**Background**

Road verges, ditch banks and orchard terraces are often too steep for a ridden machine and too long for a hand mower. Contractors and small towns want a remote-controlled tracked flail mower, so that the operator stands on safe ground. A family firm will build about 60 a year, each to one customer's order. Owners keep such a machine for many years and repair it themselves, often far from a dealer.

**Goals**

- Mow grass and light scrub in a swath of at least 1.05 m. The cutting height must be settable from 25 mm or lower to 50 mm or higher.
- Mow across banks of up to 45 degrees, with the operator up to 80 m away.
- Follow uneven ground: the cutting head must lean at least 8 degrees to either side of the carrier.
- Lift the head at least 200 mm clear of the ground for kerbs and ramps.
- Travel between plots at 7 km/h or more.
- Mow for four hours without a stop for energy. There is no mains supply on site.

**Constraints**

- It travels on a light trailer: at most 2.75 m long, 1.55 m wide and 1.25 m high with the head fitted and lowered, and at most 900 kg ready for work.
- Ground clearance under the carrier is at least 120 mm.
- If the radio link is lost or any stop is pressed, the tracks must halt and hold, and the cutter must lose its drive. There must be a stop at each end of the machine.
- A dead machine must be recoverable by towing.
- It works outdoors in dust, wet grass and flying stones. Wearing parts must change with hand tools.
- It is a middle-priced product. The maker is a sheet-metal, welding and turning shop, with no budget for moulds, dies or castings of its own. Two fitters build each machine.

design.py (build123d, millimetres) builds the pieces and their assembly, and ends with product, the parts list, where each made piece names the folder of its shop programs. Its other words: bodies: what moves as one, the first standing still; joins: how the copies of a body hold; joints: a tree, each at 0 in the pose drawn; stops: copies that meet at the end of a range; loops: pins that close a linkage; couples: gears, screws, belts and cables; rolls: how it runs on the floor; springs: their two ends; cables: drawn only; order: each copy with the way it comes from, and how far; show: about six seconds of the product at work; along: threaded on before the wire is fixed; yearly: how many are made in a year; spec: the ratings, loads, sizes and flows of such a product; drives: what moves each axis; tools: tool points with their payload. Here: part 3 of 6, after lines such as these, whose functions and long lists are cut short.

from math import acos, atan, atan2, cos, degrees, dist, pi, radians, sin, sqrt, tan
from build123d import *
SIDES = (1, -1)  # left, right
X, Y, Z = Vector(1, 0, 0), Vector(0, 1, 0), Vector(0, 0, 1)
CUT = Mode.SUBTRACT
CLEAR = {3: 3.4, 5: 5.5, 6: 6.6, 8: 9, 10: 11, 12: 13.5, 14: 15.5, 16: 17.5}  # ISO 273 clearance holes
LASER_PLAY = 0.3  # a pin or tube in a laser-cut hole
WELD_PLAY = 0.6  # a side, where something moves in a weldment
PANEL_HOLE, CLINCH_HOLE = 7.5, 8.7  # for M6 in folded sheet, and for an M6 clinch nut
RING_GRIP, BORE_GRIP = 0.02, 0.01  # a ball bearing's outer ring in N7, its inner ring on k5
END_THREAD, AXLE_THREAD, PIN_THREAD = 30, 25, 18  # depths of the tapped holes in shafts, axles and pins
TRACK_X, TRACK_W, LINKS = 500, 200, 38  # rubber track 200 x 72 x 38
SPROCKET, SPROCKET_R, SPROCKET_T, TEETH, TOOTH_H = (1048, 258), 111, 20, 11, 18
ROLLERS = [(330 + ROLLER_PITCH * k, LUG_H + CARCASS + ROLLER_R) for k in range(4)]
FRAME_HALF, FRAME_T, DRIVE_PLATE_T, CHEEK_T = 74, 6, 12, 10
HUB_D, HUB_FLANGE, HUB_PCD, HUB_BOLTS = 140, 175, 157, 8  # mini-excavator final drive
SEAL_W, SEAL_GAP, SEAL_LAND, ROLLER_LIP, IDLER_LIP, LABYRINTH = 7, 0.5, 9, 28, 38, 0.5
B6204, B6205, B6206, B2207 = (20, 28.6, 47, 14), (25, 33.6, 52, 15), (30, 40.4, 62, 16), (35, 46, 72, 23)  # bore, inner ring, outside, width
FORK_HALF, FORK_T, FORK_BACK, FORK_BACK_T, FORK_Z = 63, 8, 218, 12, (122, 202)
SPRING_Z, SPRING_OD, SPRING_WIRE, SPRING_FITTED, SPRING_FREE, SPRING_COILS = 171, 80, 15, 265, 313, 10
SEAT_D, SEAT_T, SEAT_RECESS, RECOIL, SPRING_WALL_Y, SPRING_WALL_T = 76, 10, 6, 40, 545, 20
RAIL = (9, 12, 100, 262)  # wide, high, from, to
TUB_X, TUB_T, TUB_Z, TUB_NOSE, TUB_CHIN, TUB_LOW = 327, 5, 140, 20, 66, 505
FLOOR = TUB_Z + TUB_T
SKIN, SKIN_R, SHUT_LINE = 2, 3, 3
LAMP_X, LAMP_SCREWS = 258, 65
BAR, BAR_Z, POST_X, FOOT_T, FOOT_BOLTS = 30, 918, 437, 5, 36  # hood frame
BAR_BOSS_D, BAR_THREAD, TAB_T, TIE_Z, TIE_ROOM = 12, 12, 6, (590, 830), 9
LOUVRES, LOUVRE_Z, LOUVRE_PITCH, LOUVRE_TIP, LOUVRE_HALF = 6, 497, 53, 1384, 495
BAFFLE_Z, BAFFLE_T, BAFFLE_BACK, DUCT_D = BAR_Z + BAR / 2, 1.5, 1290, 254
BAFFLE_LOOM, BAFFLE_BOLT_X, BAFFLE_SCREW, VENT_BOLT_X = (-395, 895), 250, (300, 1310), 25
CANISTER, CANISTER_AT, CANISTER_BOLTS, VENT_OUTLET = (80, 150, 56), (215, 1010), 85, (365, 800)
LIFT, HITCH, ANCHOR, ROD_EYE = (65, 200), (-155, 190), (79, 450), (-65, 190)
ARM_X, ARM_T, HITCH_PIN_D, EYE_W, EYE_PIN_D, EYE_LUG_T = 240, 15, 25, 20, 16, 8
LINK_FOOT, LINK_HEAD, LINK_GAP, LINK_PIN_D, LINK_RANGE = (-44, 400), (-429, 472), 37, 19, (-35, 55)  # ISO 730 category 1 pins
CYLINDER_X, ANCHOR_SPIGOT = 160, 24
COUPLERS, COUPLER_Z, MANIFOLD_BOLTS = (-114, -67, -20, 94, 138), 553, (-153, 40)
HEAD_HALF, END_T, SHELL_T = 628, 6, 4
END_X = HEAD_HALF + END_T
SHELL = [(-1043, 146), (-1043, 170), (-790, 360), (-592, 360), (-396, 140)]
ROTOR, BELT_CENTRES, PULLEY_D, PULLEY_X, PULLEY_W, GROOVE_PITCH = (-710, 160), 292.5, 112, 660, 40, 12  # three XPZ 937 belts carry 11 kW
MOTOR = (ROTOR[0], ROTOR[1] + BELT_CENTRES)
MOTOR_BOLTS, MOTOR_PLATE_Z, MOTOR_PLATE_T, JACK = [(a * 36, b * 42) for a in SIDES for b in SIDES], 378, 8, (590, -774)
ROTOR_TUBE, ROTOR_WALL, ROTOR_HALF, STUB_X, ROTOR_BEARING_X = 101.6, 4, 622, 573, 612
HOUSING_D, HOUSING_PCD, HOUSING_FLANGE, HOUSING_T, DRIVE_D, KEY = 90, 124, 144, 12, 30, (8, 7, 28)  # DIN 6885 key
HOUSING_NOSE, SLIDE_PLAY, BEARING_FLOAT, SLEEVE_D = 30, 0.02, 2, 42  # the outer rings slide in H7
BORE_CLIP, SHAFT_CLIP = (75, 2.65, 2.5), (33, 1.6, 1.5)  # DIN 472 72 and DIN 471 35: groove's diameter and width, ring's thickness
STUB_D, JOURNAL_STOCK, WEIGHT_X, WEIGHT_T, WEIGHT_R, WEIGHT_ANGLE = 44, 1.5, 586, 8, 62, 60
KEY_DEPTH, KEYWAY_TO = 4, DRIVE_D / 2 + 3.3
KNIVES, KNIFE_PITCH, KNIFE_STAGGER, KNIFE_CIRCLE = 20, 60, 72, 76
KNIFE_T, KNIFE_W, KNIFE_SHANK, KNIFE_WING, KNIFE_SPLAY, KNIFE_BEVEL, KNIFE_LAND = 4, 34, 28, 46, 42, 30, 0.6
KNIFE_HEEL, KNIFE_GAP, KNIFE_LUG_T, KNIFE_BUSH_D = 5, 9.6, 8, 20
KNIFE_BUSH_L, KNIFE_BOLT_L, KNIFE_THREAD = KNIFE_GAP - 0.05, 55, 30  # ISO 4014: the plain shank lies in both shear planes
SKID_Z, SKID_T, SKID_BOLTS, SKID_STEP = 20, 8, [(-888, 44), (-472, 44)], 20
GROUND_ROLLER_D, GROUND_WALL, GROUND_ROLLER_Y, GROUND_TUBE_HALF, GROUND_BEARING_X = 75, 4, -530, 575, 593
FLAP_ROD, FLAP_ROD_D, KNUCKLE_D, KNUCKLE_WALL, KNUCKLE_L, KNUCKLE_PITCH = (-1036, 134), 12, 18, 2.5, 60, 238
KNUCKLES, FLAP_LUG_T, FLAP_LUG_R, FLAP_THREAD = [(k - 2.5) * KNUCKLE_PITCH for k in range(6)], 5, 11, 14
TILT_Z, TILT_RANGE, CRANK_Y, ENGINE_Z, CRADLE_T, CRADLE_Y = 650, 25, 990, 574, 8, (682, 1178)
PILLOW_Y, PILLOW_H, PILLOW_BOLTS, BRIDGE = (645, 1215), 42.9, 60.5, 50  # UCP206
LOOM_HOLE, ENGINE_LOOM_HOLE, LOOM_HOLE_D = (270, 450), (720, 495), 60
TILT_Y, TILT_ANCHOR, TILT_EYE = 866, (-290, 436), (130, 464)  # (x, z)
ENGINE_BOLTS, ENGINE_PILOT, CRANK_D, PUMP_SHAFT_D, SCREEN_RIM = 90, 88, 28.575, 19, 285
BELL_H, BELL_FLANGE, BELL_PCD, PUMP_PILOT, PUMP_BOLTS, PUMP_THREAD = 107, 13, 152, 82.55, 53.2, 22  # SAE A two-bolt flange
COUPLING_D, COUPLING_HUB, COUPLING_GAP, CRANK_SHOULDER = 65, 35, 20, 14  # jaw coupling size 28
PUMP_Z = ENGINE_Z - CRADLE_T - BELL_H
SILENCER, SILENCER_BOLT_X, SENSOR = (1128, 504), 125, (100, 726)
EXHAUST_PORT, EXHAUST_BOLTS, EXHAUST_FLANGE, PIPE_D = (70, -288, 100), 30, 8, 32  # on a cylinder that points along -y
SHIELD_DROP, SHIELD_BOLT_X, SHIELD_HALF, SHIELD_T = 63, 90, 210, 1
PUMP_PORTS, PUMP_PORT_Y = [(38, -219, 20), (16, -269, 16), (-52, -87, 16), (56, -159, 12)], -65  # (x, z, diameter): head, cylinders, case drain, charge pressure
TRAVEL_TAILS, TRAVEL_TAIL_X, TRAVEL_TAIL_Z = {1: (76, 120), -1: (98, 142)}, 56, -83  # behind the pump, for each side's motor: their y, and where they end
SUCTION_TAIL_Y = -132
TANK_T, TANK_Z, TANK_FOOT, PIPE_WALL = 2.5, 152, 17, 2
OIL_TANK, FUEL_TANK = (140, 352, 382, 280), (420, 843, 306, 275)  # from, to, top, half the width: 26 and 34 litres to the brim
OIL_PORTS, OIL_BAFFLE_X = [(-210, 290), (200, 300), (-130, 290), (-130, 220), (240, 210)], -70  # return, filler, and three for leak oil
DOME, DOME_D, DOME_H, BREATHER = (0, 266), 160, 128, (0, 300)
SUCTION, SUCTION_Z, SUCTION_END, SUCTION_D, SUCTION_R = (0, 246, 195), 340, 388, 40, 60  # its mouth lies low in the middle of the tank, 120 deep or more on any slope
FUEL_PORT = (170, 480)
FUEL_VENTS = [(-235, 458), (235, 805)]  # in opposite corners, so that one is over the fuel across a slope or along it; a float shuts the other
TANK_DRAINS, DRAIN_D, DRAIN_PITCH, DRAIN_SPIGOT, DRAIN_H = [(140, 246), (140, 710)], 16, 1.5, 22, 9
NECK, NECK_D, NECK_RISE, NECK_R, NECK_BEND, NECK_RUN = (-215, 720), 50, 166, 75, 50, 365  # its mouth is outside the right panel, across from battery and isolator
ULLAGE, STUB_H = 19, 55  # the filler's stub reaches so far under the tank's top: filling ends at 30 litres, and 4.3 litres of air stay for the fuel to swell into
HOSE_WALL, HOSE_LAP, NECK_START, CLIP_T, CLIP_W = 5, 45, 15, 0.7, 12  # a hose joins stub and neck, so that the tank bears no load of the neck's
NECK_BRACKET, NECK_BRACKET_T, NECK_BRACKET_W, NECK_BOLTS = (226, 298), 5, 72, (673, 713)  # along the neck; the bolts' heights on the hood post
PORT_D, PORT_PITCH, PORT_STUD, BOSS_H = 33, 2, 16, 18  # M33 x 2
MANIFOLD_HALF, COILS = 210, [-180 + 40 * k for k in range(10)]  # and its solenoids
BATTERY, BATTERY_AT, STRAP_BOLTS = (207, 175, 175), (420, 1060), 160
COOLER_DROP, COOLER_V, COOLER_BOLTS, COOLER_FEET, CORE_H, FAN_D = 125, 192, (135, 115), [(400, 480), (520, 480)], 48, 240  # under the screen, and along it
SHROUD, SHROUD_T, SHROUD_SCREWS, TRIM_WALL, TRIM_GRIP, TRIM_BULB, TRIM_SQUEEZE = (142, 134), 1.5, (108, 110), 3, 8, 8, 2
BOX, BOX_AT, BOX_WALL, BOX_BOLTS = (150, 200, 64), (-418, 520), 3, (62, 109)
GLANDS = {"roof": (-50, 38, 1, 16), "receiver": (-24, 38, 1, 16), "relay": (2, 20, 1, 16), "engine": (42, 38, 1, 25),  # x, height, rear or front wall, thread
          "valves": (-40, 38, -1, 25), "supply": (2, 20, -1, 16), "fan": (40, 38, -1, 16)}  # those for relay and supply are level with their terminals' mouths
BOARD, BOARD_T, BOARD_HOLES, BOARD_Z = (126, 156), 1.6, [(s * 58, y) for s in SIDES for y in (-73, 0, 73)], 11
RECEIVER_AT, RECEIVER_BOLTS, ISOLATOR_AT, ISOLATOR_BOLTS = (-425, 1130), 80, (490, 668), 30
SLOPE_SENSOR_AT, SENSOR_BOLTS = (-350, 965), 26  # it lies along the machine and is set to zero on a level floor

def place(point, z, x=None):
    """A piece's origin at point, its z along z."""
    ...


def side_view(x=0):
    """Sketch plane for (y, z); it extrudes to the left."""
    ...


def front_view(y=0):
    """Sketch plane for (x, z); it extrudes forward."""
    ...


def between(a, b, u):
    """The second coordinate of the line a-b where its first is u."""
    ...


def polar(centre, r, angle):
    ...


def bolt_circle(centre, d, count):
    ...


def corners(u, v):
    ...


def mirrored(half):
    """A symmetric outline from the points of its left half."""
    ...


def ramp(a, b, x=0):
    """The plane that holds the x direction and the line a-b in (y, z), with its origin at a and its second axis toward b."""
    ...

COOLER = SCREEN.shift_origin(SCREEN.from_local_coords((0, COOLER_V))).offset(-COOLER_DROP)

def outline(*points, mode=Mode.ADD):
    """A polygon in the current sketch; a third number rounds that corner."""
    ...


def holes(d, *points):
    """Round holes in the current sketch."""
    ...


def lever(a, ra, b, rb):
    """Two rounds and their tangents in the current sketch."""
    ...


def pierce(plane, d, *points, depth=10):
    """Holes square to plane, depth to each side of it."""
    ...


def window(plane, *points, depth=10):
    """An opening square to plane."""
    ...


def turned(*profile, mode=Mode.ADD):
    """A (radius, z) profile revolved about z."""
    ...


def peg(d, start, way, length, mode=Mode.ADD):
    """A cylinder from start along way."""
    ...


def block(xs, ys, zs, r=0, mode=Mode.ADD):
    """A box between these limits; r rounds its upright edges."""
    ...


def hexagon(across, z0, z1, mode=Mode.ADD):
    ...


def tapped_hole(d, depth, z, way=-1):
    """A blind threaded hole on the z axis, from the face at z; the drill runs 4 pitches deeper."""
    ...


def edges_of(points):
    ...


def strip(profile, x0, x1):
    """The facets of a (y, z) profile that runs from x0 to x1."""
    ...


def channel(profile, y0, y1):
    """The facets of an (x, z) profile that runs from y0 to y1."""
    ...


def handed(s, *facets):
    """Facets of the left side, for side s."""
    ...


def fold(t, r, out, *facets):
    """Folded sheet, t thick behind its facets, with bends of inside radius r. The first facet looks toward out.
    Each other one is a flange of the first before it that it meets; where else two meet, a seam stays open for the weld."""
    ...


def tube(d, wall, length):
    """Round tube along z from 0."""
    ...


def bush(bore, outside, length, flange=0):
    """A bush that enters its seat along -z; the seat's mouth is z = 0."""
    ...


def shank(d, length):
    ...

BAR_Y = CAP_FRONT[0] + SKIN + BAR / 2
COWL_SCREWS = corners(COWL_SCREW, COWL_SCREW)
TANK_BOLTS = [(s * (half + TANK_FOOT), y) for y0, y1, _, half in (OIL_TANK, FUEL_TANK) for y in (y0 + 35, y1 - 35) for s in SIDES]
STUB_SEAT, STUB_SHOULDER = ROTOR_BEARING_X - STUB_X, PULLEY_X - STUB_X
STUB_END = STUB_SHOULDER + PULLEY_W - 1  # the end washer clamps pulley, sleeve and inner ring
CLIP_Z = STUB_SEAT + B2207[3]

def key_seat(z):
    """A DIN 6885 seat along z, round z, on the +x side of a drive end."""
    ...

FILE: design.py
def make_rotor_stub(s, stock=0):
    """It is welded in with stock on its journal, which is then turned in line with the other stub's."""
    disc, r, d = ROTOR_TUBE / 2 - ROTOR_WALL - LASER_PLAY / 2, (B2207[0] + BORE_GRIP) / 2 + stock, DRIVE_D / 2 - 0.01 + stock
    step, short, (groove, width, _) = STUB_SHOULDER - 1 + stock, CLIP_Z + 6, SHAFT_CLIP
    clip = [(r, CLIP_Z), (groove / 2, CLIP_Z), (groove / 2, CLIP_Z + width), (r, CLIP_Z + width)] * (not stock)
    end = [(r, step - 1), (r - 1, step), (d, step), (d, STUB_END - 1), (d - 1, STUB_END), (0, STUB_END)] if s > 0 else [*clip, (r, short - 1), (r - 1, short), (0, short)]
    with BuildPart() as p:
        turned((0, 0), (disc - 2, 0), (disc, 2), (disc, 25), (STUB_D / 2, 25), (STUB_D / 2, STUB_SEAT + stock), (r, STUB_SEAT + stock), *end)
        if s > 0:
            tapped_hole(12, END_THREAD, STUB_END)
        if s > 0 and not stock:
            extrude(key_seat(STUB_SHOULDER + PULLEY_W / 2), amount=5, mode=CUT)
    return p.part


def make_balance_weight():
    """Two stand opposite each other at each end. With its knives on, the rotor is balanced in these two planes to ISO 21940 G6.3 by grinding them."""
    with BuildPart() as p:
        with BuildSketch():
            Circle(WEIGHT_R)
            holes(ROTOR_TUBE, (0, 0))
            outline((0, 0), *[polar((0, 0), 2 * WEIGHT_R, s * WEIGHT_ANGLE / 2) for s in SIDES], mode=Mode.INTERSECT)
        extrude(amount=WEIGHT_T)
    return p.part


def make_key():
    with BuildPart() as p:
        extrude(key_seat(0), amount=KEY[1])
    return p.part


def make_knife_lug():
    """In the rotor's section, with its hole on +x."""
    with BuildPart() as p:
        with BuildSketch():
            lever((36, 0), 25, (KNIFE_CIRCLE, 0), 16)
            holes(ROTOR_TUBE, (0, 0))
            holes(12 + LASER_PLAY, (KNIFE_CIRCLE, 0))
        extrude(amount=KNIFE_LUG_T)
    return p.part


KNIFE_BACK = ramp((0, 0), polar((0, 0), 1, 180 - KNIFE_SPLAY))  # the face that lies against the other blade, from the bend toward the eye
KNIFE_EYE = Plane(origin=KNIFE_BACK.from_local_coords((0, KNIFE_SHANK)), x_dir=-KNIFE_BACK.y_dir, z_dir=-KNIFE_BACK.z_dir)


def make_knife_blade(sharpened=True):
    """One half of a Y knife; the wing lies on z = 0 along +y, and both its edges are bevelled."""
    half, top = KNIFE_W / 2, polar((0, 0), KNIFE_SHANK + KNIFE_W / 2, 180 - KNIFE_SPLAY)
    with BuildPart() as p:
        fold(KNIFE_T, 10, -Z, *strip([(KNIFE_WING, 0), (0, 0), top], -half, half))
        fillet([e for e in p.edges() if abs(e.length - KNIFE_T) < 0.01 and e.center().Z > top[1] - 1], half - 3)
        pierce(KNIFE_EYE, KNIFE_BUSH_D + 0.5, (0, 0), depth=KNIFE_T + 1)
        if sharpened:
            with BuildSketch(front_view(KNIFE_HEEL)):
                for s in SIDES:
                    outline((s * half, KNIFE_LAND), (s * half, KNIFE_T + 1), (s * (half - (KNIFE_T + 1 - KNIFE_LAND) / tan(radians(KNIFE_BEVEL))), KNIFE_T + 1))
            extrude(amount=-KNIFE_WING, mode=CUT)
    return p.part


def make_knife_bush(stock=0):
    """Hangs from z = 0; stock is what the lathe leaves on each end for grinding."""
    r, R, top, foot, c = 6.1, KNIFE_BUSH_D / 2, stock, -KNIFE_BUSH_L - stock, 0.3 + stock
    with BuildPart() as p:
        turned((r + c, foot), (R - c, foot), (R, foot + c), (R, top - c), (R - c, top), (r + c, top), (r, top - c), (r, foot + c))
    return p.part


def make_bearing_housing(play=0):
    """Along +z outward; the end plate's outer face is z = 0. The outer ring has play each way between the floor and the circlip:
    none on the drive side, which locates the rotor, and BEARING_FLOAT on the other."""
    r, R, seat, nose = HOUSING_D / 2, HOUSING_FLANGE / 2, (B2207[2] + SLIDE_PLAY) / 2, -HOUSING_NOSE - play
    clip, floor, (groove, width, _) = ROTOR_BEARING_X - END_X - play, ROTOR_BEARING_X + B2207[3] - END_X + play, BORE_CLIP
    with BuildPart() as p:
        turned((seat + 1, nose), (r - 1, nose), (r, nose + 1), (r, 0), (R, 0), (R, HOUSING_T - 1), (R - 1, HOUSING_T), (32, HOUSING_T), (31, HOUSING_T - 1), (31, floor), (seat, floor), (seat, nose + 1))
        peg(groove, (0, 0, clip), -Z, width, CUT)
        pierce(Plane.XY, CLEAR[10], *bolt_circle((0, 0), HOUSING_PCD, 4), depth=HOUSING_T)
    return p.part


def make_floating_housing():
    return make_bearing_housing(BEARING_FLOAT)


def make_bearing_sleeve():
    """Between the inner ring and the pulley; the seal runs on it."""
    return bush(B2207[0] + 0.06, SLEEVE_D, STUB_SHOULDER - CLIP_Z)


def make_shaft_seal(bore, seat=62):
    """With a lip on the shaft, or closed; its rubber rim is 0.2 larger than the seat."""
    r, R = bore / 2, seat / 2
    with BuildPart() as p:
        turned((r, SEAL_W - 2), (R - 2, SEAL_W - 2), (R - 2, 0), (R + 0.1, 0), (R + 0.1, SEAL_W), (r, SEAL_W))
    return p.part


GROOVES = [PULLEY_W / 2 + s * GROOVE_PITCH for s in (-1, 0, 1)]


def vee(z, depth):
    """An SPZ section round z, from the pulley's rim inward."""
    rim = PULLEY_D / 2 + 2
    return [(rim - h, z + s * (4.85 - h * tan(radians(19)))) for h, s in ((0, -1), (depth, -1), (depth, 1), (0, 1))]


def make_pulley():
    r, rim = DRIVE_D / 2, PULLEY_D / 2 + 2
    with BuildPart() as p:
        turned((r + 1, 0), (rim - 1, 0), (rim, 1), *[q for z in GROOVES for q in vee(z, 11)], (rim, PULLEY_W - 1), (rim - 1, PULLEY_W), (r + 1, PULLEY_W), (r, PULLEY_W - 1), (r, 1))
        block((0, KEYWAY_TO), (-KEY[0] / 2, KEY[0] / 2), (0, PULLEY_W), mode=CUT)
    return p.part


def make_belt():
    """Round the z axis and a second one at +y; drawn without its cogs"""
    with BuildPart() as p:
        for s, y in zip(SIDES, (BELT_CENTRES, 0)):
            section = Face(Wire.make_polygon([(s * r, y, z) for r, z in vee(0, 8)]))
            revolve(section, Axis((0, y, 0), Z), 180)
            extrude(section, amount=BELT_CENTRES, dir=-Y * s)
    return p.part


def make_motor_plate():
    x, (y, z) = HEAD_HALF, MOTOR
    with BuildPart() as p:
        fold(MOTOR_PLATE_T, 12, X, *channel([(x, z + 58), (x, MOTOR_PLATE_Z), (JACK[0] - 18, MOTOR_PLATE_Z)], JACK[1] - 16, y + 56))
        pierce(side_view(x), 52 + LASER_PLAY, MOTOR)
        pierce(side_view(x), CLEAR[8], *[(y + u, z + v) for u, v in MOTOR_BOLTS])
        pierce(Plane.XY.offset(MOTOR_PLATE_Z), 8, JACK)
    return p.part


def make_rotor_motor():
    """Group 2 gear motor with an outrigger bearing; its flange face is z = 0, its shaft points to +z."""
    with BuildPart() as p:
        block((-46, 46), (-51, 51), (-14, 0), 8)
        peg(52, (0, 0, 0), Z, 5)
        peg(72, (0, 0, -46), Z, 32)
        block((-42, 42), (-50, 50), (-128, -46), 10)
        block((-40, 40), (-48, 48), (-146, -128), 16)
        for s, y in ((-1, -14), (1, 0)):  # port elbows
            peg(30, (s * 42, y, -88), X * s, 34)
            peg(26, (s * 62, y, -88), -Z, 110)
        peg(18, (-18, 12, -146), -Z, 55)  # case drain
        peg(40.1, (0, 0, -40), Z, 45, CUT)
        pierce(Plane.XY.offset(-7), 8, *MOTOR_BOLTS, depth=7)
    return p.part


MOTOR_X = HEAD_HALF - MOTOR_PLATE_T


def make_motor_shaft():
    shoulder, d = PULLEY_X - MOTOR_X, DRIVE_D / 2 - 0.01
    with BuildPart() as p:
        turned((0, -39.9), (20, -39.9), (20, 5), (18, 5), (18, shoulder), (d, shoulder), (d, shoulder + PULLEY_W - 1), (0, shoulder + PULLEY_W - 1))
        tapped_hole(12, END_THREAD, shoulder + PULLEY_W - 1)
        extrude(key_seat(shoulder + PULLEY_W / 2), amount=5, mode=CUT)
    return p.part


def make_skid():
    with BuildPart() as p:
        fold(SKID_T, 14, Z, *strip([(-575, SKID_Z), (-925, SKID_Z), (-1012, between((-925, SKID_Z), (-1054, 59), -1012))], 0, 44))
    return p.part


def make_skid_plate():
    """Carries skid and ground roller; three holes for each bolt set the cut to about 20, 40 or 60."""
    with BuildPart() as p:
        with BuildSketch(side_view()):
            outline((-915, SKID_Z), (-448, SKID_Z), (-448, 112, 12), (-560, 112, 20), (-600, 72, 20), (-835, 72, 20), (-865, 102, 12), (-915, 102, 12))
            holes(CLEAR[12], *[(y, z + k * SKID_STEP) for y, z in SKID_BOLTS for k in range(3)])
            holes(20 + LASER_PLAY, (GROUND_ROLLER_Y, GROUND_ROLLER_D / 2))
        extrude(amount=END_T)
    return p.part


def make_roller_stub():
    """Along +z inward from the skid plate's inner face."""
    seat, r = HEAD_HALF - END_T - GROUND_BEARING_X - B6205[3], B6205[0] / 2 - 0.01
    with BuildPart() as p:
        turned((0, -5), (9, -5), (10, -4), (10, 0), (16, 0), (16, seat - WELD_PLAY), (r, seat - WELD_PLAY), (r, seat + 16), (r - 1, seat + 17), (0, seat + 17))
    return p.part


def make_ground_roller():
    return tube(GROUND_ROLLER_D, GROUND_WALL, 2 * GROUND_TUBE_HALF)


def make_roller_end():
    """Along +z outward from the tube's end."""
    R, r, seat = GROUND_ROLLER_D / 2, (B6205[2] - RING_GRIP) / 2, GROUND_BEARING_X - GROUND_TUBE_HALF
    end = seat + B6205[3] + 3
    with BuildPart() as p:
        turned((0, -10), (R - 5.15, -10), (R - 4.15, -9), (R - 4.15, 0), (R, 0), (R, end - 2), (R - 2, end), (r + 1, end), (r, end - 1), (r, seat), (20, seat), (20, seat - 6), (0, seat - 6))
    return p.part


def make_flap():
    half = HEAD_HALF - 3
    with BuildPart() as p:
        fold(3, 3, -Y, *strip([(-1.5, -KNUCKLE_D / 2), (-1.5, -26), (-24, -28)], -half, half))
        fillet([edge for edge in p.edges() if edge.length < 4 and edge.center().Y < -23], 10)
        with BuildSketch(front_view()):
            with Locations(*mirrored([(KNUCKLE_PITCH, 0)])):  # clear of the lugs
                RectangleRounded(FLAP_LUG_T + 9, 2 * FLAP_LUG_R + 6, 3)
        extrude(amount=2, both=True, mode=CUT)
    return p.part


def make_knuckle():
    return tube(KNUCKLE_D, KNUCKLE_WALL, KNUCKLE_L)


def make_flap_lug():
    """Carries the rod from the shell's lip."""
    (y, z), r, inside, lip = FLAP_ROD, FLAP_LUG_R, SHELL[0][0] + SHELL_T, SHELL[0][1]
    with BuildPart() as p:
        with BuildSketch(side_view()):
            outline((inside, lip), (inside, lip + 17), (y + r, lip + 17, 4), (y + r, z - r, r - 1), (y - r, z - r, r - 1), (y - r, lip, 3))
            holes(FLAP_ROD_D + WELD_PLAY, FLAP_ROD)
        extrude(amount=FLAP_LUG_T)
    return p.part


FLAP_HALF = END_X + WELD_PLAY


def make_flap_rod():
    with BuildPart() as p:
        peg(FLAP_ROD_D, (0, 0, -FLAP_HALF), Z, 2 * FLAP_HALF)
        for s in SIDES:
            tapped_hole(6, FLAP_THREAD, s * FLAP_HALF, -s)
    return p.part



def make_cradle():
    z = ENGINE_Z - CRADLE_T
    ends = [mirrored([(150, y, z), (150, y, z + 40), (35, y, TILT_Z + 36)]) for y in CRADLE_Y]
    with BuildPart() as p:
        fold(CRADLE_T, 12, -Z, *strip([(y, z) for y in CRADLE_Y], -150, 150), *ends)
        pierce(front_view(), 30 + LASER_PLAY, (0, TILT_Z), depth=CRADLE_Y[1])
        floor = Plane.XY.offset(z).shift_origin((0, CRANK_Y, z))
        pierce(floor, ENGINE_PILOT + 1, (0, 0))
        pierce(floor, CLEAR[10], *corners(ENGINE_BOLTS, ENGINE_BOLTS))
        pierce(floor, 6, *bolt_circle((0, 0), BELL_PCD, 4))
        pierce(Plane.XY.offset(z), CLEAR[8], *mirrored([(SILENCER_BOLT_X, SILENCER[0])]))
        pierce(Plane.XY.offset(z), 5, *[(SENSOR[0] + s * SENSOR_BOLTS, SENSOR[1]) for s in SIDES])
    return p.part


INSERT_W, INSERT_BACK, INSERT_D = 38, 16, 42  # UC206: its width, from its middle to the plain end, its ring


def make_trunnion():
    """Along +z outward from the cradle's end."""
    seat = CRADLE_Y[0] - PILLOW_Y[0] - INSERT_BACK
    r = 15 - 0.01  # a slip fit; the insert's set screws hold it
    with BuildPart() as p:
        turned((0, -9), (14, -9), (15, -8), (15, 0), (20, 0), (20, seat), (r, seat), (r, seat + INSERT_W + 1), (r - 1, seat + INSERT_W + 2), (0, seat + INSERT_W + 2))
    return p.part


def make_cradle_lever():
    x, z = TILT_EYE
    with BuildPart() as p:
        with BuildSketch(front_view()):
            outline((x - 100, ENGINE_Z - CRADLE_T), (x - 14, z - 19, 16), (x + 20, z - 19, 16), (x + 20, ENGINE_Z - CRADLE_T))
            holes(EYE_PIN_D + LASER_PLAY, TILT_EYE)
        extrude(amount=-EYE_LUG_T)
    return p.part


def make_pillow_block():
    """Its bore lies along y."""
    with BuildPart() as p:
        block((-82, 82), (-24, 24), (-PILLOW_H, 17 - PILLOW_H), 8)
        block((-38, 38), (-12, 12), (17 - PILLOW_H, 0))
        peg(82, (0, -13, 0), Y, 26)
        pierce(front_view(), INSERT_D + 0.1, (0, 0), depth=24)
        pierce(Plane.XY, 17, *mirrored([(PILLOW_BOLTS, 0)]), depth=PILLOW_H)
    return p.part


INSERT_SCREWS = [place((*polar((0, 0), INSERT_D / 2, angle), INSERT_W - 4.5), (*polar((0, 0), 1, angle), 0)) for angle in (-60, 60)]


def make_pillow_insert():
    with BuildPart() as p:
        add(tube(INSERT_D, 6, INSERT_W))
        for at in INSERT_SCREWS:
            peg(6, at.position, -Plane(at).z_dir, 8, CUT)
    return p.part


AIR_INLET, PURGE_PORT = (120, 195, 233), (166, 195, 236)


def exhaust_port(s):
    """On the engine, with z out of the port and its two screws along x."""
    x, y, z = EXHAUST_PORT
    return Rot(0, 0, s * 45) * place((s * x, y, z), X * s, Z)


def make_engine():
    """The crankshaft's axis is z; the mounting face is z = 0 and the cylinders point forward."""
    with BuildPart() as p:
        turned((0, 0), (142, 0), (150, 20), (150, 165), (120, 190), (0, 190))
        for s in SIDES:
            with Locations(Rot(0, 0, s * 45) * Pos(0, 0, 100)):
                with Locations((0, -200, 0)):
                    Box(96, 200, 110)
                with Locations(*[(0, -160 - 16 * k, 0) for k in range(8)]):
                    Box(130, 6, 140)
                with Locations((0, -310, 0)):
                    Box(84, 24, 96)
            with Locations(exhaust_port(s)):
                Box(2 * EXHAUST_BOLTS + 20, 30, 26, align=(Align.CENTER, Align.CENTER, Align.MAX))
                with Locations(*mirrored([(EXHAUST_BOLTS, 0)])):
                    Cylinder(4, 16, align=(Align.CENTER, Align.CENTER, Align.MAX), mode=CUT)
        # Blower housing and fan screen, starter, oil filter, air cleaner
        turned((0, 185), (178, 185), (178, 250), (150, SCREEN_RIM), (DUCT_D / 2, SCREEN_RIM), (DUCT_D / 2, 300), (120, 305), (0, 310))
        block((-130, 130), (-235, -60), (185, 255), 40)
        peg(70, (168, 45, 45), Z, 140)
        peg(76, (-140, 30, 75), -X, 80)
        peg(90, (50, 195, 181), X, 130)
        peg(32, AIR_INLET, -Z, 52)
        peg(8, PURGE_PORT, -Z, 20)
        peg(ENGINE_PILOT - 0.05, (0, 0, 0), -Z, 13)  # centres the bell housing on the crankshaft
        peg(40.1, (0, 0, -13), Z, 163, CUT)
        pierce(Plane.XY, 10, *corners(ENGINE_BOLTS, ENGINE_BOLTS), depth=25)
        pierce(Plane.XY.offset(SCREEN_RIM), 6, *COWL_SCREWS, depth=12)
    return p.part


def make_crankshaft():
    with BuildPart() as p:
        end = -CRANK_SHOULDER - COUPLING_HUB
        turned((0, 149.9), (20, 149.9), (20, -CRANK_SHOULDER), (CRANK_D / 2, -CRANK_SHOULDER), (CRANK_D / 2, end), (0, end))
        block((0, CRANK_D / 2 + 3), (-3.15, 3.15), (end + 2, -CRANK_SHOULDER - 2))  # key
    return p.part


COUPLING_Z, COUPLING_L = ENGINE_Z - CRANK_SHOULDER, 2 * COUPLING_HUB + COUPLING_GAP


def make_coupling():
    """Hangs from z = 0: two hubs, with the jaws and their spider between them."""
    R, crank, pump, upper, lower = COUPLING_D / 2, CRANK_D / 2 + 0.01, PUMP_SHAFT_D / 2 + 0.01, -COUPLING_HUB, COUPLING_HUB - COUPLING_L
    with BuildPart() as p:
        turned((crank, 0), (R, 0), (R, upper), (R - 1, upper), (R - 1, lower), (R, lower), (R, -COUPLING_L), (pump, -COUPLING_L), (pump, lower), (crank, lower))
        block((0, CRANK_D / 2 + 3.2), (-3.175, 3.175), (upper, 0), mode=CUT)
        block((0, PUMP_SHAFT_D / 2 + 2.4), (-2.4, 2.4), (-COUPLING_L, lower), mode=CUT)
        peg(8, (0, 0, -15), Y, R, CUT)
    return p.part


def make_bell_housing():
    """Hangs from z = 0."""
    r, R = PUMP_PILOT / 2, ENGINE_PILOT / 2
    with BuildPart() as p:
        turned((R, -1), (R + 1, 0), (84, 0), (85, -1), (85, -BELL_FLANGE), (65, -BELL_FLANGE), (65, 1 - BELL_H), (64, -BELL_H), (r + 1, -BELL_H), (r, 1 - BELL_H), (r, 12 - BELL_H), (R, 12 - BELL_H))
        pierce(Plane.XY, CLEAR[6], *bolt_circle((0, 0), BELL_PCD, 4), depth=BELL_FLANGE)
        pierce(Plane.XY.offset(-BELL_H), 10, (0, PUMP_BOLTS), (0, -PUMP_BOLTS), depth=PUMP_THREAD)
    return p.part


def pipe(*points, d=PIPE_D, radius=35):
    """A pipe through these corners; its bore is not drawn"""
    with BuildLine(mode=Mode.PRIVATE) as way:
        FilletPolyline(*points, radius=radius)
    with BuildSketch(Plane(origin=points[0], z_dir=Vector(points[1]) - Vector(points[0])), mode=Mode.PRIVATE) as section:
        Circle(d / 2)
    sweep(section.sketch, way.wire())

def make_pump():
    """Hangs from its flange at z = 0."""
    with BuildPart() as p:
        with BuildSketch():
            lever((0, 0), 48, (0, PUMP_BOLTS), 13)
            lever((0, 0), 48, (0, -PUMP_BOLTS), 13)
            holes(CLEAR[10], (0, PUMP_BOLTS), (0, -PUMP_BOLTS))
        extrude(amount=-12)
        peg(PUMP_PILOT - 0.05, (0, 0, 0), Z, 6)
        peg(80, (0, 0, -12), -Z, 180)
        for top in (-22, -107):  # the two travel pumps, each with its control solenoids
            block((-62, 62), (-42, 42), (top - 76, top), 10)
            peg(34, (-92, 0, top - 30), X, 184)
        block((-48, 48), (-42, 42), (-250, -192), 12)
        block((-44, 44), (-38, 38), (-288, -250), 12)
        for x, z, d in PUMP_PORTS:
            peg(d, (x, -30, z), -Y, -PUMP_PORT_Y - 18)
        # The suction elbow rises in front to the level of its hose; the travel pumps' four ports meet in a block behind, whose tails point away from their motors
        level = SUCTION_Z - PUMP_Z
        pipe((-30, -30, -213), (-30, -68, -213), (0, -88, level), (0, SUCTION_TAIL_Y, level), d=SUCTION_D, radius=22)
        block((-30, 30), (64, 154), (TRAVEL_TAIL_Z - 17, TRAVEL_TAIL_Z + 17), 4)
        for s in SIDES:
            peg(16, (s * 20, 30, TRAVEL_TAIL_Z), Y, 45)
            pipe((s * 20, 30, -168), (s * 20, 109, -168), (s * 20, 109, TRAVEL_TAIL_Z), d=16, radius=35)
            for y in TRAVEL_TAILS[s]:
                peg(18, (0, y, TRAVEL_TAIL_Z), X * -s, TRAVEL_TAIL_X)
        peg(25.1, (0, 0, -80), Z, 86, CUT)
        peg(35.1, (0, 0, -80), Z, 10.1, CUT)
    return p.part


def make_pump_shaft():
    with BuildPart() as p:
        turned((0, -79.9), (17.5, -79.9), (17.5, -70), (12.5, -70), (12.5, 9), (PUMP_SHAFT_D / 2, 9), (PUMP_SHAFT_D / 2, 44), (0, 44))
        block((0, PUMP_SHAFT_D / 2 + 2.2), (-2.38, 2.38), (14, 42))  # key
    return p.part


SILENCER_DROP = ENGINE_Z - CRADLE_T - SILENCER[1]


EXHAUST_PORTS = [Pos(0, CRANK_Y, ENGINE_Z) * exhaust_port(s) for s in SIDES]


def make_silencer():
    """Along x, with both headers. The tail pipe rises on the right and passes the louvres near the tilt's axis, where it hardly swings."""
    end, bend = Vector(0, LOUVRE_TIP + 16 - SILENCER[0], 192), Vector(0, 107, 241)
    with BuildPart() as p:
        peg(96, (-140, 0, 0), X, 280)
        for s, port in zip(SIDES, EXHAUST_PORTS):
            block((s * SILENCER_BOLT_X - 14, s * SILENCER_BOLT_X + 14), (-20, 20), (30, SILENCER_DROP))
            peg(16, (s * SHIELD_BOLT_X, 0, -SHIELD_DROP), Z, 25)
            flange = Plane(Pos(0, *SILENCER).inverse() * port)
            with BuildSketch(flange):
                SlotCenterToCenter(2 * EXHAUST_BOLTS, PIPE_D + 4)
                holes(CLEAR[8], *mirrored([(EXHAUST_BOLTS, 0)]))
            extrude(amount=EXHAUST_FLANGE)
            pipe(flange.offset(1).origin, flange.offset(64).origin, (s * 275, -188, 90), (s * 190, -133, 20), (s * 115, -78, 0), (s * 115, -28, 0))
        pipe((-135, 0, 0), (-190, 0, 0), (-190, 0, bend.Z), bend, end)
        peg(PIPE_D - 3, end, bend - end, 60, CUT)
        pierce(Plane.XY.offset(SILENCER_DROP), 8, *mirrored([(SILENCER_BOLT_X, 0)]), depth=16)
        pierce(Plane.XY.offset(-SHIELD_DROP), 6, *mirrored([(SHIELD_BOLT_X, 0)]), depth=12)
    return p.part


def make_heat_shield():
    """A tray under the silencer, between it and the hoses."""
    z = -SHIELD_DROP - SHIELD_T
    front, floor, rear = strip([(-70, z + 40), (-54, z), (40, z), (58, z + 34)], -SHIELD_HALF, SHIELD_HALF)
    with BuildPart() as p:
        fold(SHIELD_T, 2, -Z, floor, front, rear)
        pierce(Plane.XY.offset(z), CLEAR[6], *mirrored([(SHIELD_BOLT_X, 0)]))
    return p.part


def make_tank_trough(y0, y1, top, half):
    """Front and bottom of a tank; its corners follow the saddle's bends."""
    with BuildPart() as p:
        fold(TANK_T, SKIN_R, -Y, *strip([(y0, top - TANK_T), (y0, TANK_Z), (y1, TANK_Z)], -half, half))
        fillet(p.edges().filter_by(Axis.Y).group_by(Axis.Z)[-1], SKIN_R)
        pierce(Plane.XY.offset(TANK_Z), DRAIN_SPIGOT + LASER_PLAY, *[q for q in TANK_DRAINS if y0 < q[1] < y1])
    return p.part


def make_tank_back(y0, y1, top, half, *ports):
    with BuildPart() as p:
        with BuildSketch(front_view(y1)):
            outline(*mirrored([(half, TANK_Z + TANK_T), (half, top - TANK_T, SKIN_R)]))
            for d, point in ports:
                holes(d, point)
        extrude(amount=TANK_T)
    return p.part


def make_tank_saddle(y0, y1, top, half, *ports):
    """Top, ends and feet of a tank; ports are (diameter, point)."""
    x, foot = half + TANK_T, FLOOR + TANK_T
    with BuildPart() as p:
        fold(TANK_T, SKIN_R, Z, *channel(mirrored([(half + TANK_FOOT + 13, foot), (x, foot), (x, top)]), y0, y1))
        pierce(Plane.XY.offset(FLOOR), CLEAR[8], *[q for q in TANK_BOLTS if y0 < q[1] < y1])
        for d, point in ports:
            pierce(Plane.XY.offset(top), d, point)
    return p.part


NECK_BORE = NECK_D - 2 * PIPE_WALL


def make_oil_trough():
    return make_tank_trough(*OIL_TANK)


def make_fuel_trough():
    return make_tank_trough(*FUEL_TANK)


def make_oil_back():
    return make_tank_back(*OIL_TANK, (SUCTION_D + LASER_PLAY, (SUCTION[0], SUCTION_Z)))


def make_fuel_back():
    return make_tank_back(*FUEL_TANK)


def make_oil_saddle():
    return make_tank_saddle(*OIL_TANK, *[(NECK_BORE, q) for q in OIL_PORTS], (DOME_D - 10, DOME))


def make_fuel_saddle():
    return make_tank_saddle(*FUEL_TANK, *[(NECK_BORE, q) for q in (FUEL_PORT, *FUEL_VENTS)], (NECK_D + LASER_PLAY, NECK))


def make_oil_baffle():
    """Keeps the returning oil from the suction pipe until its air has risen."""
    front, back, low, high = OIL_TANK[0] + TANK_T, OIL_TANK[1] - TANK_T, TANK_Z + TANK_T, OIL_TANK[2] - 50
    with BuildPart() as p:
        with BuildSketch(side_view()):
            outline((front, high), (front, low + 70), (front + 70, low), (back - 20, low), (back, low + 20), (back, high))
        extrude(amount=TANK_T)
    return p.part


def make_oil_dome():
    return tube(DOME_D, PIPE_WALL, DOME_H)


def make_dome_lid():
    with BuildPart() as p:
        with BuildSketch():
            Circle(DOME_D / 2)
            holes(NECK_BORE, (0, BREATHER[1] - DOME[1]))
        extrude(amount=TANK_T)
    return p.part


SUCTION_RISE, SUCTION_RUN = SUCTION_Z - SUCTION[2], SUCTION_END - SUCTION[1]


def make_suction_pipe():
    """Rises from its mouth, then leaves through the tank's back, over the fuel tank."""
    with BuildPart() as p:
        with BuildLine():
            FilletPolyline((0, 0, 0), (0, 0, SUCTION_RISE), (0, SUCTION_RUN, SUCTION_RISE), radius=SUCTION_R)
        with BuildSketch():
            Circle(SUCTION_D / 2)
            Circle(SUCTION_D / 2 - PIPE_WALL, mode=CUT)
        sweep()
    return p.part


def make_drain_boss():
    """Along +z downward from a tank's bottom."""
    r, spigot = DRAIN_D / 2, DRAIN_SPIGOT / 2
    with BuildPart() as p:
        turned((r, -TANK_T), (spigot, -TANK_T), (spigot, 0), (15, 0), (15, DRAIN_H - 1), (14, DRAIN_H), (r, DRAIN_H))
    return p.part


def make_drain_plug():
    with BuildPart() as p:
        peg(21, (0, 0, 0), Z, 3)
        shank(DRAIN_D, 12)
        hexagon(8, -4, 3, CUT)
    return p.part


def make_tank_boss():
    """Its spigot fits a tank's top and the filler neck."""
    r, spigot = PORT_D / 2, (NECK_BORE - LASER_PLAY) / 2
    with BuildPart() as p:
        turned((r, -TANK_T), (spigot, -TANK_T), (spigot, 0), (28, 0), (28, BOSS_H - 1), (27, BOSS_H), (r, BOSS_H))
    return p.part


NECK_BENT = polar((NECK_R, NECK_RISE), NECK_R, 180 - NECK_BEND)
NECK_KNEE = Plane(origin=(NECK_BENT[0], 0, NECK_BENT[1]), x_dir=Y, z_dir=Z.rotate(Axis.Y, NECK_BEND))
NECK_AT = Pos(*NECK, FUEL_TANK[2]) * Rot(0, 0, 180)
NECK_PLANE = Plane(NECK_AT * NECK_KNEE.location)


def make_filler_stub():
    return tube(NECK_D, PIPE_WALL, ULLAGE + TANK_T + STUB_H)


def make_filler_hose():
    """Rises from over the tank's top, then bends toward +x; it is stretched by 0.4 onto stub and neck."""
    foot = STUB_H - HOSE_LAP
    with BuildPart() as p:
        with BuildLine():
            Line((0, 0, foot), (0, 0, NECK_RISE))
            TangentArc((0, 0, NECK_RISE), NECK_KNEE.origin, tangent=Z)
            Line(NECK_KNEE.origin, NECK_KNEE.offset(NECK_START + HOSE_LAP).origin)
        with BuildSketch(Plane.XY.offset(foot)):
            Circle(NECK_D / 2 + HOSE_WALL)
            Circle(NECK_D / 2 - 0.2, mode=CUT)
        sweep()
    return p.part


def make_filler_clip():
    """A worm drive band, with its screw on the +x side."""
    r = NECK_D / 2 + HOSE_WALL
    with BuildPart() as p:
        add(tube(2 * (r + CLIP_T), CLIP_T + 0.04, CLIP_W))
        block((r + CLIP_T / 2, r + 10), (-11, 11), (0, CLIP_W), 3)
    return p.part


def make_filler_neck():
    return tube(NECK_D, PIPE_WALL, NECK_RUN - NECK_START)


def make_neck_bracket():
    """Welded round the filler neck near its mouth, with a foot on the right hood post."""
    (foot, top), half, post = NECK_BRACKET, NECK_BRACKET_W / 2, NECK[1] - BAR_Y + BAR / 2
    facet = lambda a, b: [tuple(NECK_PLANE.from_local_coords((u, s * half, run))) for (u, run), s in ((a, 1), (a, -1), (b, -1), (b, 1))]
    with BuildPart() as p:
        fold(NECK_BRACKET_T, NECK_BRACKET_T, NECK_PLANE.z_dir, facet((half, top), (post, top)), facet((post, top), (post, foot)))
        pierce(NECK_PLANE.offset(top), NECK_D + LASER_PLAY, (0, 0))
        pierce(front_view(BAR_Y - BAR / 2), CLEAR[6], *[(-POST_X, z) for z in NECK_BOLTS])
    return p.part


def make_fuel_cap():
    with BuildPart() as p:
        turned((0, -PORT_STUD), (PORT_D / 2, -PORT_STUD), (PORT_D / 2, 0), (33, 0), (33, 16), (29, 20), (0, 20))
    return p.part


def make_drip_ring():
    """Stretched onto the neck's boss: what is spilt drips off it outside the panel."""
    return tube(70, 8, 4)


VALVE_FOOT, VALVE_TAIL = 4, 22
CANISTER_TAILS = [(x, -CANISTER[1] / 2 - 16, VALVE_TAIL + 10) for x in (-28, 12, 28)]


def make_vent_valve():
    """Stands on z = 0, with a hose tail from the tank at each end, and one to the canister behind."""
    with BuildPart() as p:
        block((-VENT_BOLT_X - 8, VENT_BOLT_X + 8), (-13, 13), (0, VALVE_FOOT), 5)
        block((-17, 17), (-13, 13), (VALVE_FOOT, 40), 5)
        peg(8, (-18, 0, VALVE_TAIL), X, 36)
        peg(8, (0, 0, VALVE_TAIL + 10), Y, 20)
        pierce(Plane.XY, CLEAR[5], *mirrored([(VENT_BOLT_X, 0)]))
    return p.part


def make_canister():
    """Three hose tails in front: from the tank, to the open air, and to the engine's intake."""
    with BuildPart() as p:
        add(make_sealed_unit(*CANISTER, CANISTER_BOLTS))
        for tail in CANISTER_TAILS:
            peg(8, tail, Y, 18)
    return p.part


def make_vent_outlet():
    """A gauze cap on z = 0; its stud and hose tail point to -z."""
    with BuildPart() as p:
        turned((0, -38), (4, -38), (4, -22), (6, -22), (6, 0), (13, 0), (13, 12), (10, 15), (0, 15))
    return p.part


def make_tank_fitting(d, height, pipe, dip):
    """Filter, breather or pickup for a tank boss; dip is how far its pipe reaches down."""
    r = PORT_D / 2
    with BuildPart() as p:
        turned((0, -dip), (pipe / 2, -dip), (pipe / 2, -PORT_STUD), (r, -PORT_STUD), (r, 12), (d / 2, 16), (d / 2, height - 4), (d / 2 - 4, height), (0, height))
        hexagon(41, 0, 12)
    return p.part


def make_battery():
    w, l, h = BATTERY
    with BuildPart() as p:
        block((-w / 2, w / 2), (-l / 2, l / 2), (0, h), 6)
        fillet(p.edges().group_by(Axis.Z)[-1], 4)
        for s in SIDES:
            peg(18, (s * 70, -58, h), Z, 18)
    return p.part


def make_battery_strap():
    """A cross on the battery's top: two legs to the deck, and a lip on each side."""
    x, y, top, half = BATTERY[0] / 2 + 3.2, BATTERY[1] / 2 + 3.5, BATTERY[2] + 3, 18
    quarter = [(half, y), (half, half), (x, half)]
    cross = mirrored([*quarter, *[(u, -v) for u, v in reversed(quarter)]])
    leg = channel([(x, top), (x, top - 40), (STRAP_BOLTS - 20, 3), (STRAP_BOLTS + 16, 3)], -half, half)
    with BuildPart() as p:
        fold(3, 3, Z, [(*q, top) for q in cross], *leg, *handed(-1, *leg), *[strip([(s * y, top), (s * y, top - 30)], -half, half)[0] for s in SIDES])
        pierce(Plane.XY, CLEAR[8], *mirrored([(STRAP_BOLTS, 0)]))
    return p.part


def make_manifold():
    """Against the front wall at y = 0, with its ports along x at z = 0."""
    with BuildPart() as p:
        block((-MANIFOLD_HALF, MANIFOLD_HALF), (0, 66), (-32, 28), 3)
        peg(26, (MANIFOLD_HALF - 22, 46, 28), Z, 22)  # hand pump, to open the brakes for towing
        for x in COILS:
            peg(36, (x, 66, 0), Y, 58)
        pierce(front_view(), 22, *[(x, 0) for x in COUPLERS], depth=17)
        pierce(front_view(), 8, *[(x, 0) for x in MANIFOLD_BOLTS], depth=20)
    return p.part


def make_cooler_bridge():
    x = TUB_X - TUB_T
    low, high = [tuple(COOLER.from_local_coords((0, v)))[1:] for v in (-140, 140)]
    leg = [(x, *q) for q in (low, high, (545, 462), (378, 462))]
    with BuildPart() as p:
        fold(3, 3, Z, *strip([low, high], -x, x), leg, *handed(-1, leg))
        window(COOLER, *mirrored([(120, -110, 12), (120, 110, 12)]))
        pierce(COOLER, CLINCH_HOLE, *corners(*COOLER_BOLTS))
        pierce(side_view(), CLEAR[8], *COOLER_FEET, depth=x)
    return p.part


def make_cooler():
    """Core, header tanks and a guarded fan, on z = 0."""
    with BuildPart() as p:
        block((-146, 146), (-126, 126), (0, 4), 5)
        block((-124, 124), (-126, 126), (4, CORE_H), 3)
        turned((112, CORE_H), (FAN_D / 2, CORE_H), (FAN_D / 2 - 2, 84), (112, 84))
        peg(96, (0, 0, CORE_H), Z, 44)
        with Locations((0, 0, 79)):
            with PolarLocations(80, 8):
                Box(70, 7, 6)
        for s in SIDES:
            peg(32, (s * 124, -70, 26), X * s, 30)
        pierce(Plane.XY, CLEAR[6], *corners(*COOLER_BOLTS))
        pierce(Plane.XY.offset(CORE_H), 5, *corners(*SHROUD_SCREWS), depth=12)
    return p.part


SHROUD_TOP = COOLER_DROP - SKIN + TRIM_SQUEEZE - TRIM_BULB


def make_cooler_shroud():
    """A pan on the cooler's core, with the fan's ring through its floor."""
    u, v = SHROUD
    rim = mirrored([(u, -v), (u, v)])
    with BuildPart() as p:
        fold(SHROUD_T, 2, -Z, [(*q, CORE_H) for q in rim], *[[(*a, CORE_H), (*b, CORE_H), (*b, SHROUD_TOP), (*a, SHROUD_TOP)] for a, b in edges_of(rim)])
        pierce(Plane.XY.offset(CORE_H), FAN_D + 2, (0, 0))
        pierce(Plane.XY.offset(CORE_H), CLEAR[5], *corners(*SHROUD_SCREWS))
    return p.part


def make_shroud_seal():
    """Grips the shroud's rim, which is z = 0; its hollow bulb is drawn solid and square"""
    def frame(inner, outer, heights, mode):
        with BuildSketch(Plane.XY.offset(heights[0]), mode=Mode.PRIVATE) as shape:
            Rectangle(*[2 * (half + outer) for half in SHROUD])
            Rectangle(*[2 * (half + inner) for half in SHROUD], mode=CUT)
        extrude(shape.sketch, amount=heights[1] - heights[0], mode=mode)

    with BuildPart() as p:
        frame(-SHROUD_T - TRIM_WALL, TRIM_WALL, (-TRIM_GRIP, TRIM_BULB), Mode.ADD)
        frame(0.1 - SHROUD_T, -0.1, (-TRIM_GRIP, 0), CUT)
    return p.part


# Electrics

def make_box_base():
    w, l, h = BOX
    with BuildPart() as p:
        block((-w / 2, w / 2), (-l / 2, l / 2), (0, h), 8)
        block((-BOX_BOLTS[0] - 9, BOX_BOLTS[0] + 9), (-BOX_BOLTS[1] - 9, BOX_BOLTS[1] + 9), (0, BOX_WALL), 6)  # flanges: no screw passes the seal
        block((BOX_WALL - w / 2, w / 2 - BOX_WALL), (BOX_WALL - l / 2, l / 2 - BOX_WALL), (BOX_WALL, h), 5, CUT)
        for x, y in corners(w / 2 - 8, l / 2 - 8):
            peg(13, (x, y, 0), Z, h)
        for x, y in BOARD_HOLES:
            peg(7, (x, y, 0), Z, BOARD_Z)
        pierce(Plane.XY.offset(h), 4, *corners(w / 2 - 8, l / 2 - 8), depth=12)
        pierce(Plane.XY.offset(BOARD_Z), 3, *BOARD_HOLES, depth=8)
        pierce(Plane.XY, CLEAR[5], *corners(*BOX_BOLTS))
        for x, z, end, d in GLANDS.values():
            pierce(front_view(end * l / 2), d, (x, z), depth=BOX_WALL)
    return p.part


LOOM_D = 14  # a loom of up to 20 cores of 0.75 mm2


def make_box_lid():
    w, l, _ = BOX
    with BuildPart() as p:
        block((-w / 2, w / 2), (-l / 2, l / 2), (0, 4), 8)
        pierce(Plane.XY, 4.5, *corners(w / 2 - 8, l / 2 - 8))
    return p.part


def make_gland():
    with BuildPart() as p:
        turned((0, -8), (8, -8), (8, 0), (7.6, 0), (7.6, 6), (10.6, 7), (10.6, 19), (7.6, 25), (0, 25))
        hexagon(19, 0, 3.5)
        pierce(Plane.XY, 10, (0, 0), depth=25)
    return p.part


def make_loom_gland():
    with BuildPart() as p:
        turned((0, -8), (12.5, -8), (12.5, 0), (12, 0), (12, 8), (15, 9), (15, 23), (11, 30), (0, 30))
        hexagon(29, 0, 5)
        pierce(Plane.XY, LOOM_D, (0, 0), depth=30)
    return p.part


def make_grommet(t):
    """In a wall whose faces are z = 0 and z = t."""
    r = LOOM_HOLE_D / 2
    with BuildPart() as p:
        turned((r - 3, -3), (r + 2, -3), (r + 2, 0), (r, 0), (r, t), (r + 2, t), (r + 2, t + 3), (r - 3, t + 3))
    return p.part


def make_cable_tie():
    """Round a hood post and the leads that lie side by side on its +x face."""
    with BuildPart() as p:
        block((-BAR / 2 - 1.2, BAR / 2 + TIE_ROOM + 1.2), (-BAR / 2 - 1.2, BAR / 2 + 1.2), (0, 4.8), 7.2)
        block((-BAR / 2, BAR / 2 + TIE_ROOM), (-BAR / 2, BAR / 2), (0, 4.8), 6, CUT)
    return p.part


def make_board():
    with BuildPart() as p:
        with BuildSketch():
            Rectangle(*BOARD)
            holes(3.2, *BOARD_HOLES)
        extrude(amount=BOARD_T)
    return p.part


def make_sealed_unit(w, l, h, bolts):
    """A potted unit on a foot with two M5 holes along y."""
    with BuildPart() as p:
        block((-w / 2, w / 2), (-bolts - 8, bolts + 8), (0, 4), 5)
        block((-w / 2, w / 2), (-l / 2, l / 2), (4, h), 5)
        pierce(Plane.XY, CLEAR[5], (0, bolts), (0, -bolts))
    return p.part


def make_isolator():
    with BuildPart() as p:
        add(make_sealed_unit(44, 44, 40, ISOLATOR_BOLTS))
        peg(18, (0, 0, 40), Z, 22)
        block((-5, 5), (-20, 20), (58, 84), 3)
    return p.part


def make_lamp_body():
    with BuildPart() as p:
        block((-86, 86), (-25, 25), (0, 20), 14)
        block((-66, 66), (-15, 15), (16, 20), 8, CUT)
        pierce(Plane.XY, 5, *mirrored([(LAMP_SCREWS, 0)]), depth=12)
    return p.part


def make_lamp_lens():
    with BuildPart() as p:
        block((-66, 66), (-15, 15), (16, 21), 8)
        with Locations((0, 0, 21)):
            with GridLocations(20, 0, 6, 1):
                Cone(9, 5, 3, align=(Align.CENTER, Align.CENTER, Align.MIN))
    return p.part


def make_beacon_base():
    with BuildPart() as p:
        turned((0, -20), (6, -20), (6, 0), (60, 0), (60, 4), (52, 11), (0, 11))
    return p.part


def make_beacon_lens():
    with BuildPart() as p:
        turned((0, 11), (50, 11), (49, 36), (0, 36))
    return p.part


def make_beacon_lid():
    with BuildPart() as p:
        turned((0, 36), (50, 36), (49, 43), (40, 46), (0, 47))
    return p.part


def make_precleaner():
    with BuildPart() as p:
        turned((17, -18), (20, -18), (20, 0), (50, 0), (50, 22), (57, 22), (57, 58), (52, 63), (3, 64), (2, 78), (0, 78), (0, 20), (17, 20))
        with Locations((0, 0, 11)):
            with PolarLocations(52, 24):
                Box(12, 3, 22)
        pierce(Plane.XY, 5, *bolt_circle((0, 0), 84, 3), depth=12)
    return p.part


def make_antenna():
    with BuildPart() as p:
        turned((0, -20), (6, -20), (6, 0), (19, 0), (18, 6), (9, 16), (5, 30), (3.5, 92), (0, 94))
    return p.part


def make_stop_button():
    """22 mm, with its head along +z; the contact block fits through the panel's hole."""
    with BuildPart() as p:
        turned((0, -42), (10, -42), (10, -16), (11, -16), (11, 0), (15, 0), (15, 8), (9, 9), (9, 14), (20, 16), (20, 22), (12, 27), (0, 28))
    return p.part


def make_button_nut():
    return tube(30, 4, 8)


def make_knob():
    with BuildPart() as p:
        turned((0, 0), (12, 0), (12, 12), (26, 16), (26, 28), (20, 33), (0, 34))
        with Locations((0, 0, 24)):
            with PolarLocations(31, 6):
                Cylinder(9, 22, mode=CUT)
        shank(6, 12)
    return p.part


# Where the copies stand; in a list for both sides the left ones come first

def flat(x, t):
    """A plate drawn from x = 0 to t, set from x outward on each side."""
    return [Pos(x, 0, 0), Pos(-x - t, 0, 0)]


def outward(x, *points, way=1):
    """On both sides at (y, z), with z pointing outward, or inward if way is -1."""
    return [place((s * x, *q), X * s * way, Y) for s in SIDES for q in points]


def in_track(u, *points, way=1):
    """In both tracks, u to each side of the middle, with z pointing away from it."""
    return [place((s * TRACK_X + e * u, *q), X * e * way, Y) for s in SIDES for q in points for e in SIDES]


def mid_track(*points, u=0):
    return [place((s * TRACK_X + u, *q), X, Y) for s in SIDES for q in points]


def upright(z, *points, way=1):
    return [place((*q, z), Z * way, X) for q in points]


def lengthwise(y, *points, way=-1):
    """At (x, z), with z pointing forward, or rearward if way is 1."""
    return [place((x, y, z), Y * way, X) for x, z in points]


def on_plane(plane, lift, *points, flip=False):
    return [plane.location * Pos(*q, lift) * Rot(180 * flip, 0, 0) for q in points]


def strut(a, b, pin):
    """A cylinder's eye at a, pointing at b, on a pin along the given direction."""
    return place(a, Vector(b) - Vector(a), pin)


HERE = [Location()]
FRAME_IN, FRAME_OUT = TRACK_X - FRAME_HALF, TRACK_X + FRAME_HALF
MOTOR_FACE = FRAME_IN - DRIVE_PLATE_T
HUB_HOLES, HOUSING_HOLES = bolt_circle(SPROCKET, HUB_PCD, HUB_BOLTS), bolt_circle(ROTOR, HOUSING_PCD, 4)
ROLLER_INNER = [Pos(-s * DRIVE_PLATE_T * (e != s) + s * FRAME_T * (e == s), 0, 0) for s in SIDES for _ in ROLLERS for e in SIDES]
ROLLER_FACES = [shift * at for shift, at in zip(ROLLER_INNER, in_track(FRAME_HALF, *ROLLERS))]
SPRING_SEATS = (FORK_BACK, FORK_BACK + 2 * SEAT_T + SPRING_FITTED)
SPRING_AXES = mirrored([(TRACK_X, SPRING_Z)])
RAIL_Z = (FORK_Z[0] - RAIL[1] - WELD_PLAY, FORK_Z[1] + WELD_PLAY)
LIFT_ANCHORS, LIFT_EYES = [[(s * CYLINDER_X, *q) for s in SIDES] for q in (ANCHOR, ROD_EYE)]
TILT_FOOT, TILT_HEAD = [(x, TILT_Y, z) for x, z in (TILT_ANCHOR, TILT_EYE)]
LINK_ENDS = [(0, *LINK_FOOT), (0, *LINK_HEAD)]
# Neighbours stand opposite each other, so that their pulls don't bow the tube; each half balances by itself, and the second is turned by 180 degrees
STATIONS = [place(((k - (KNIVES - 1) / 2) * KNIFE_PITCH, *ROTOR), X, Y) * Rot(0, 0, k // 2 * KNIFE_STAGGER + 180 * (k % 2 + (k >= KNIVES / 2))) for k in range(KNIVES)]
PIVOTS = [station * Pos(KNIFE_CIRCLE, 0, 0) for station in STATIONS]
KNIFE_BOLTS = [pivot * Rot(180 * (pivot.position.X < 0), 0, 0) for pivot in PIVOTS]  # heads toward the nearer end plate
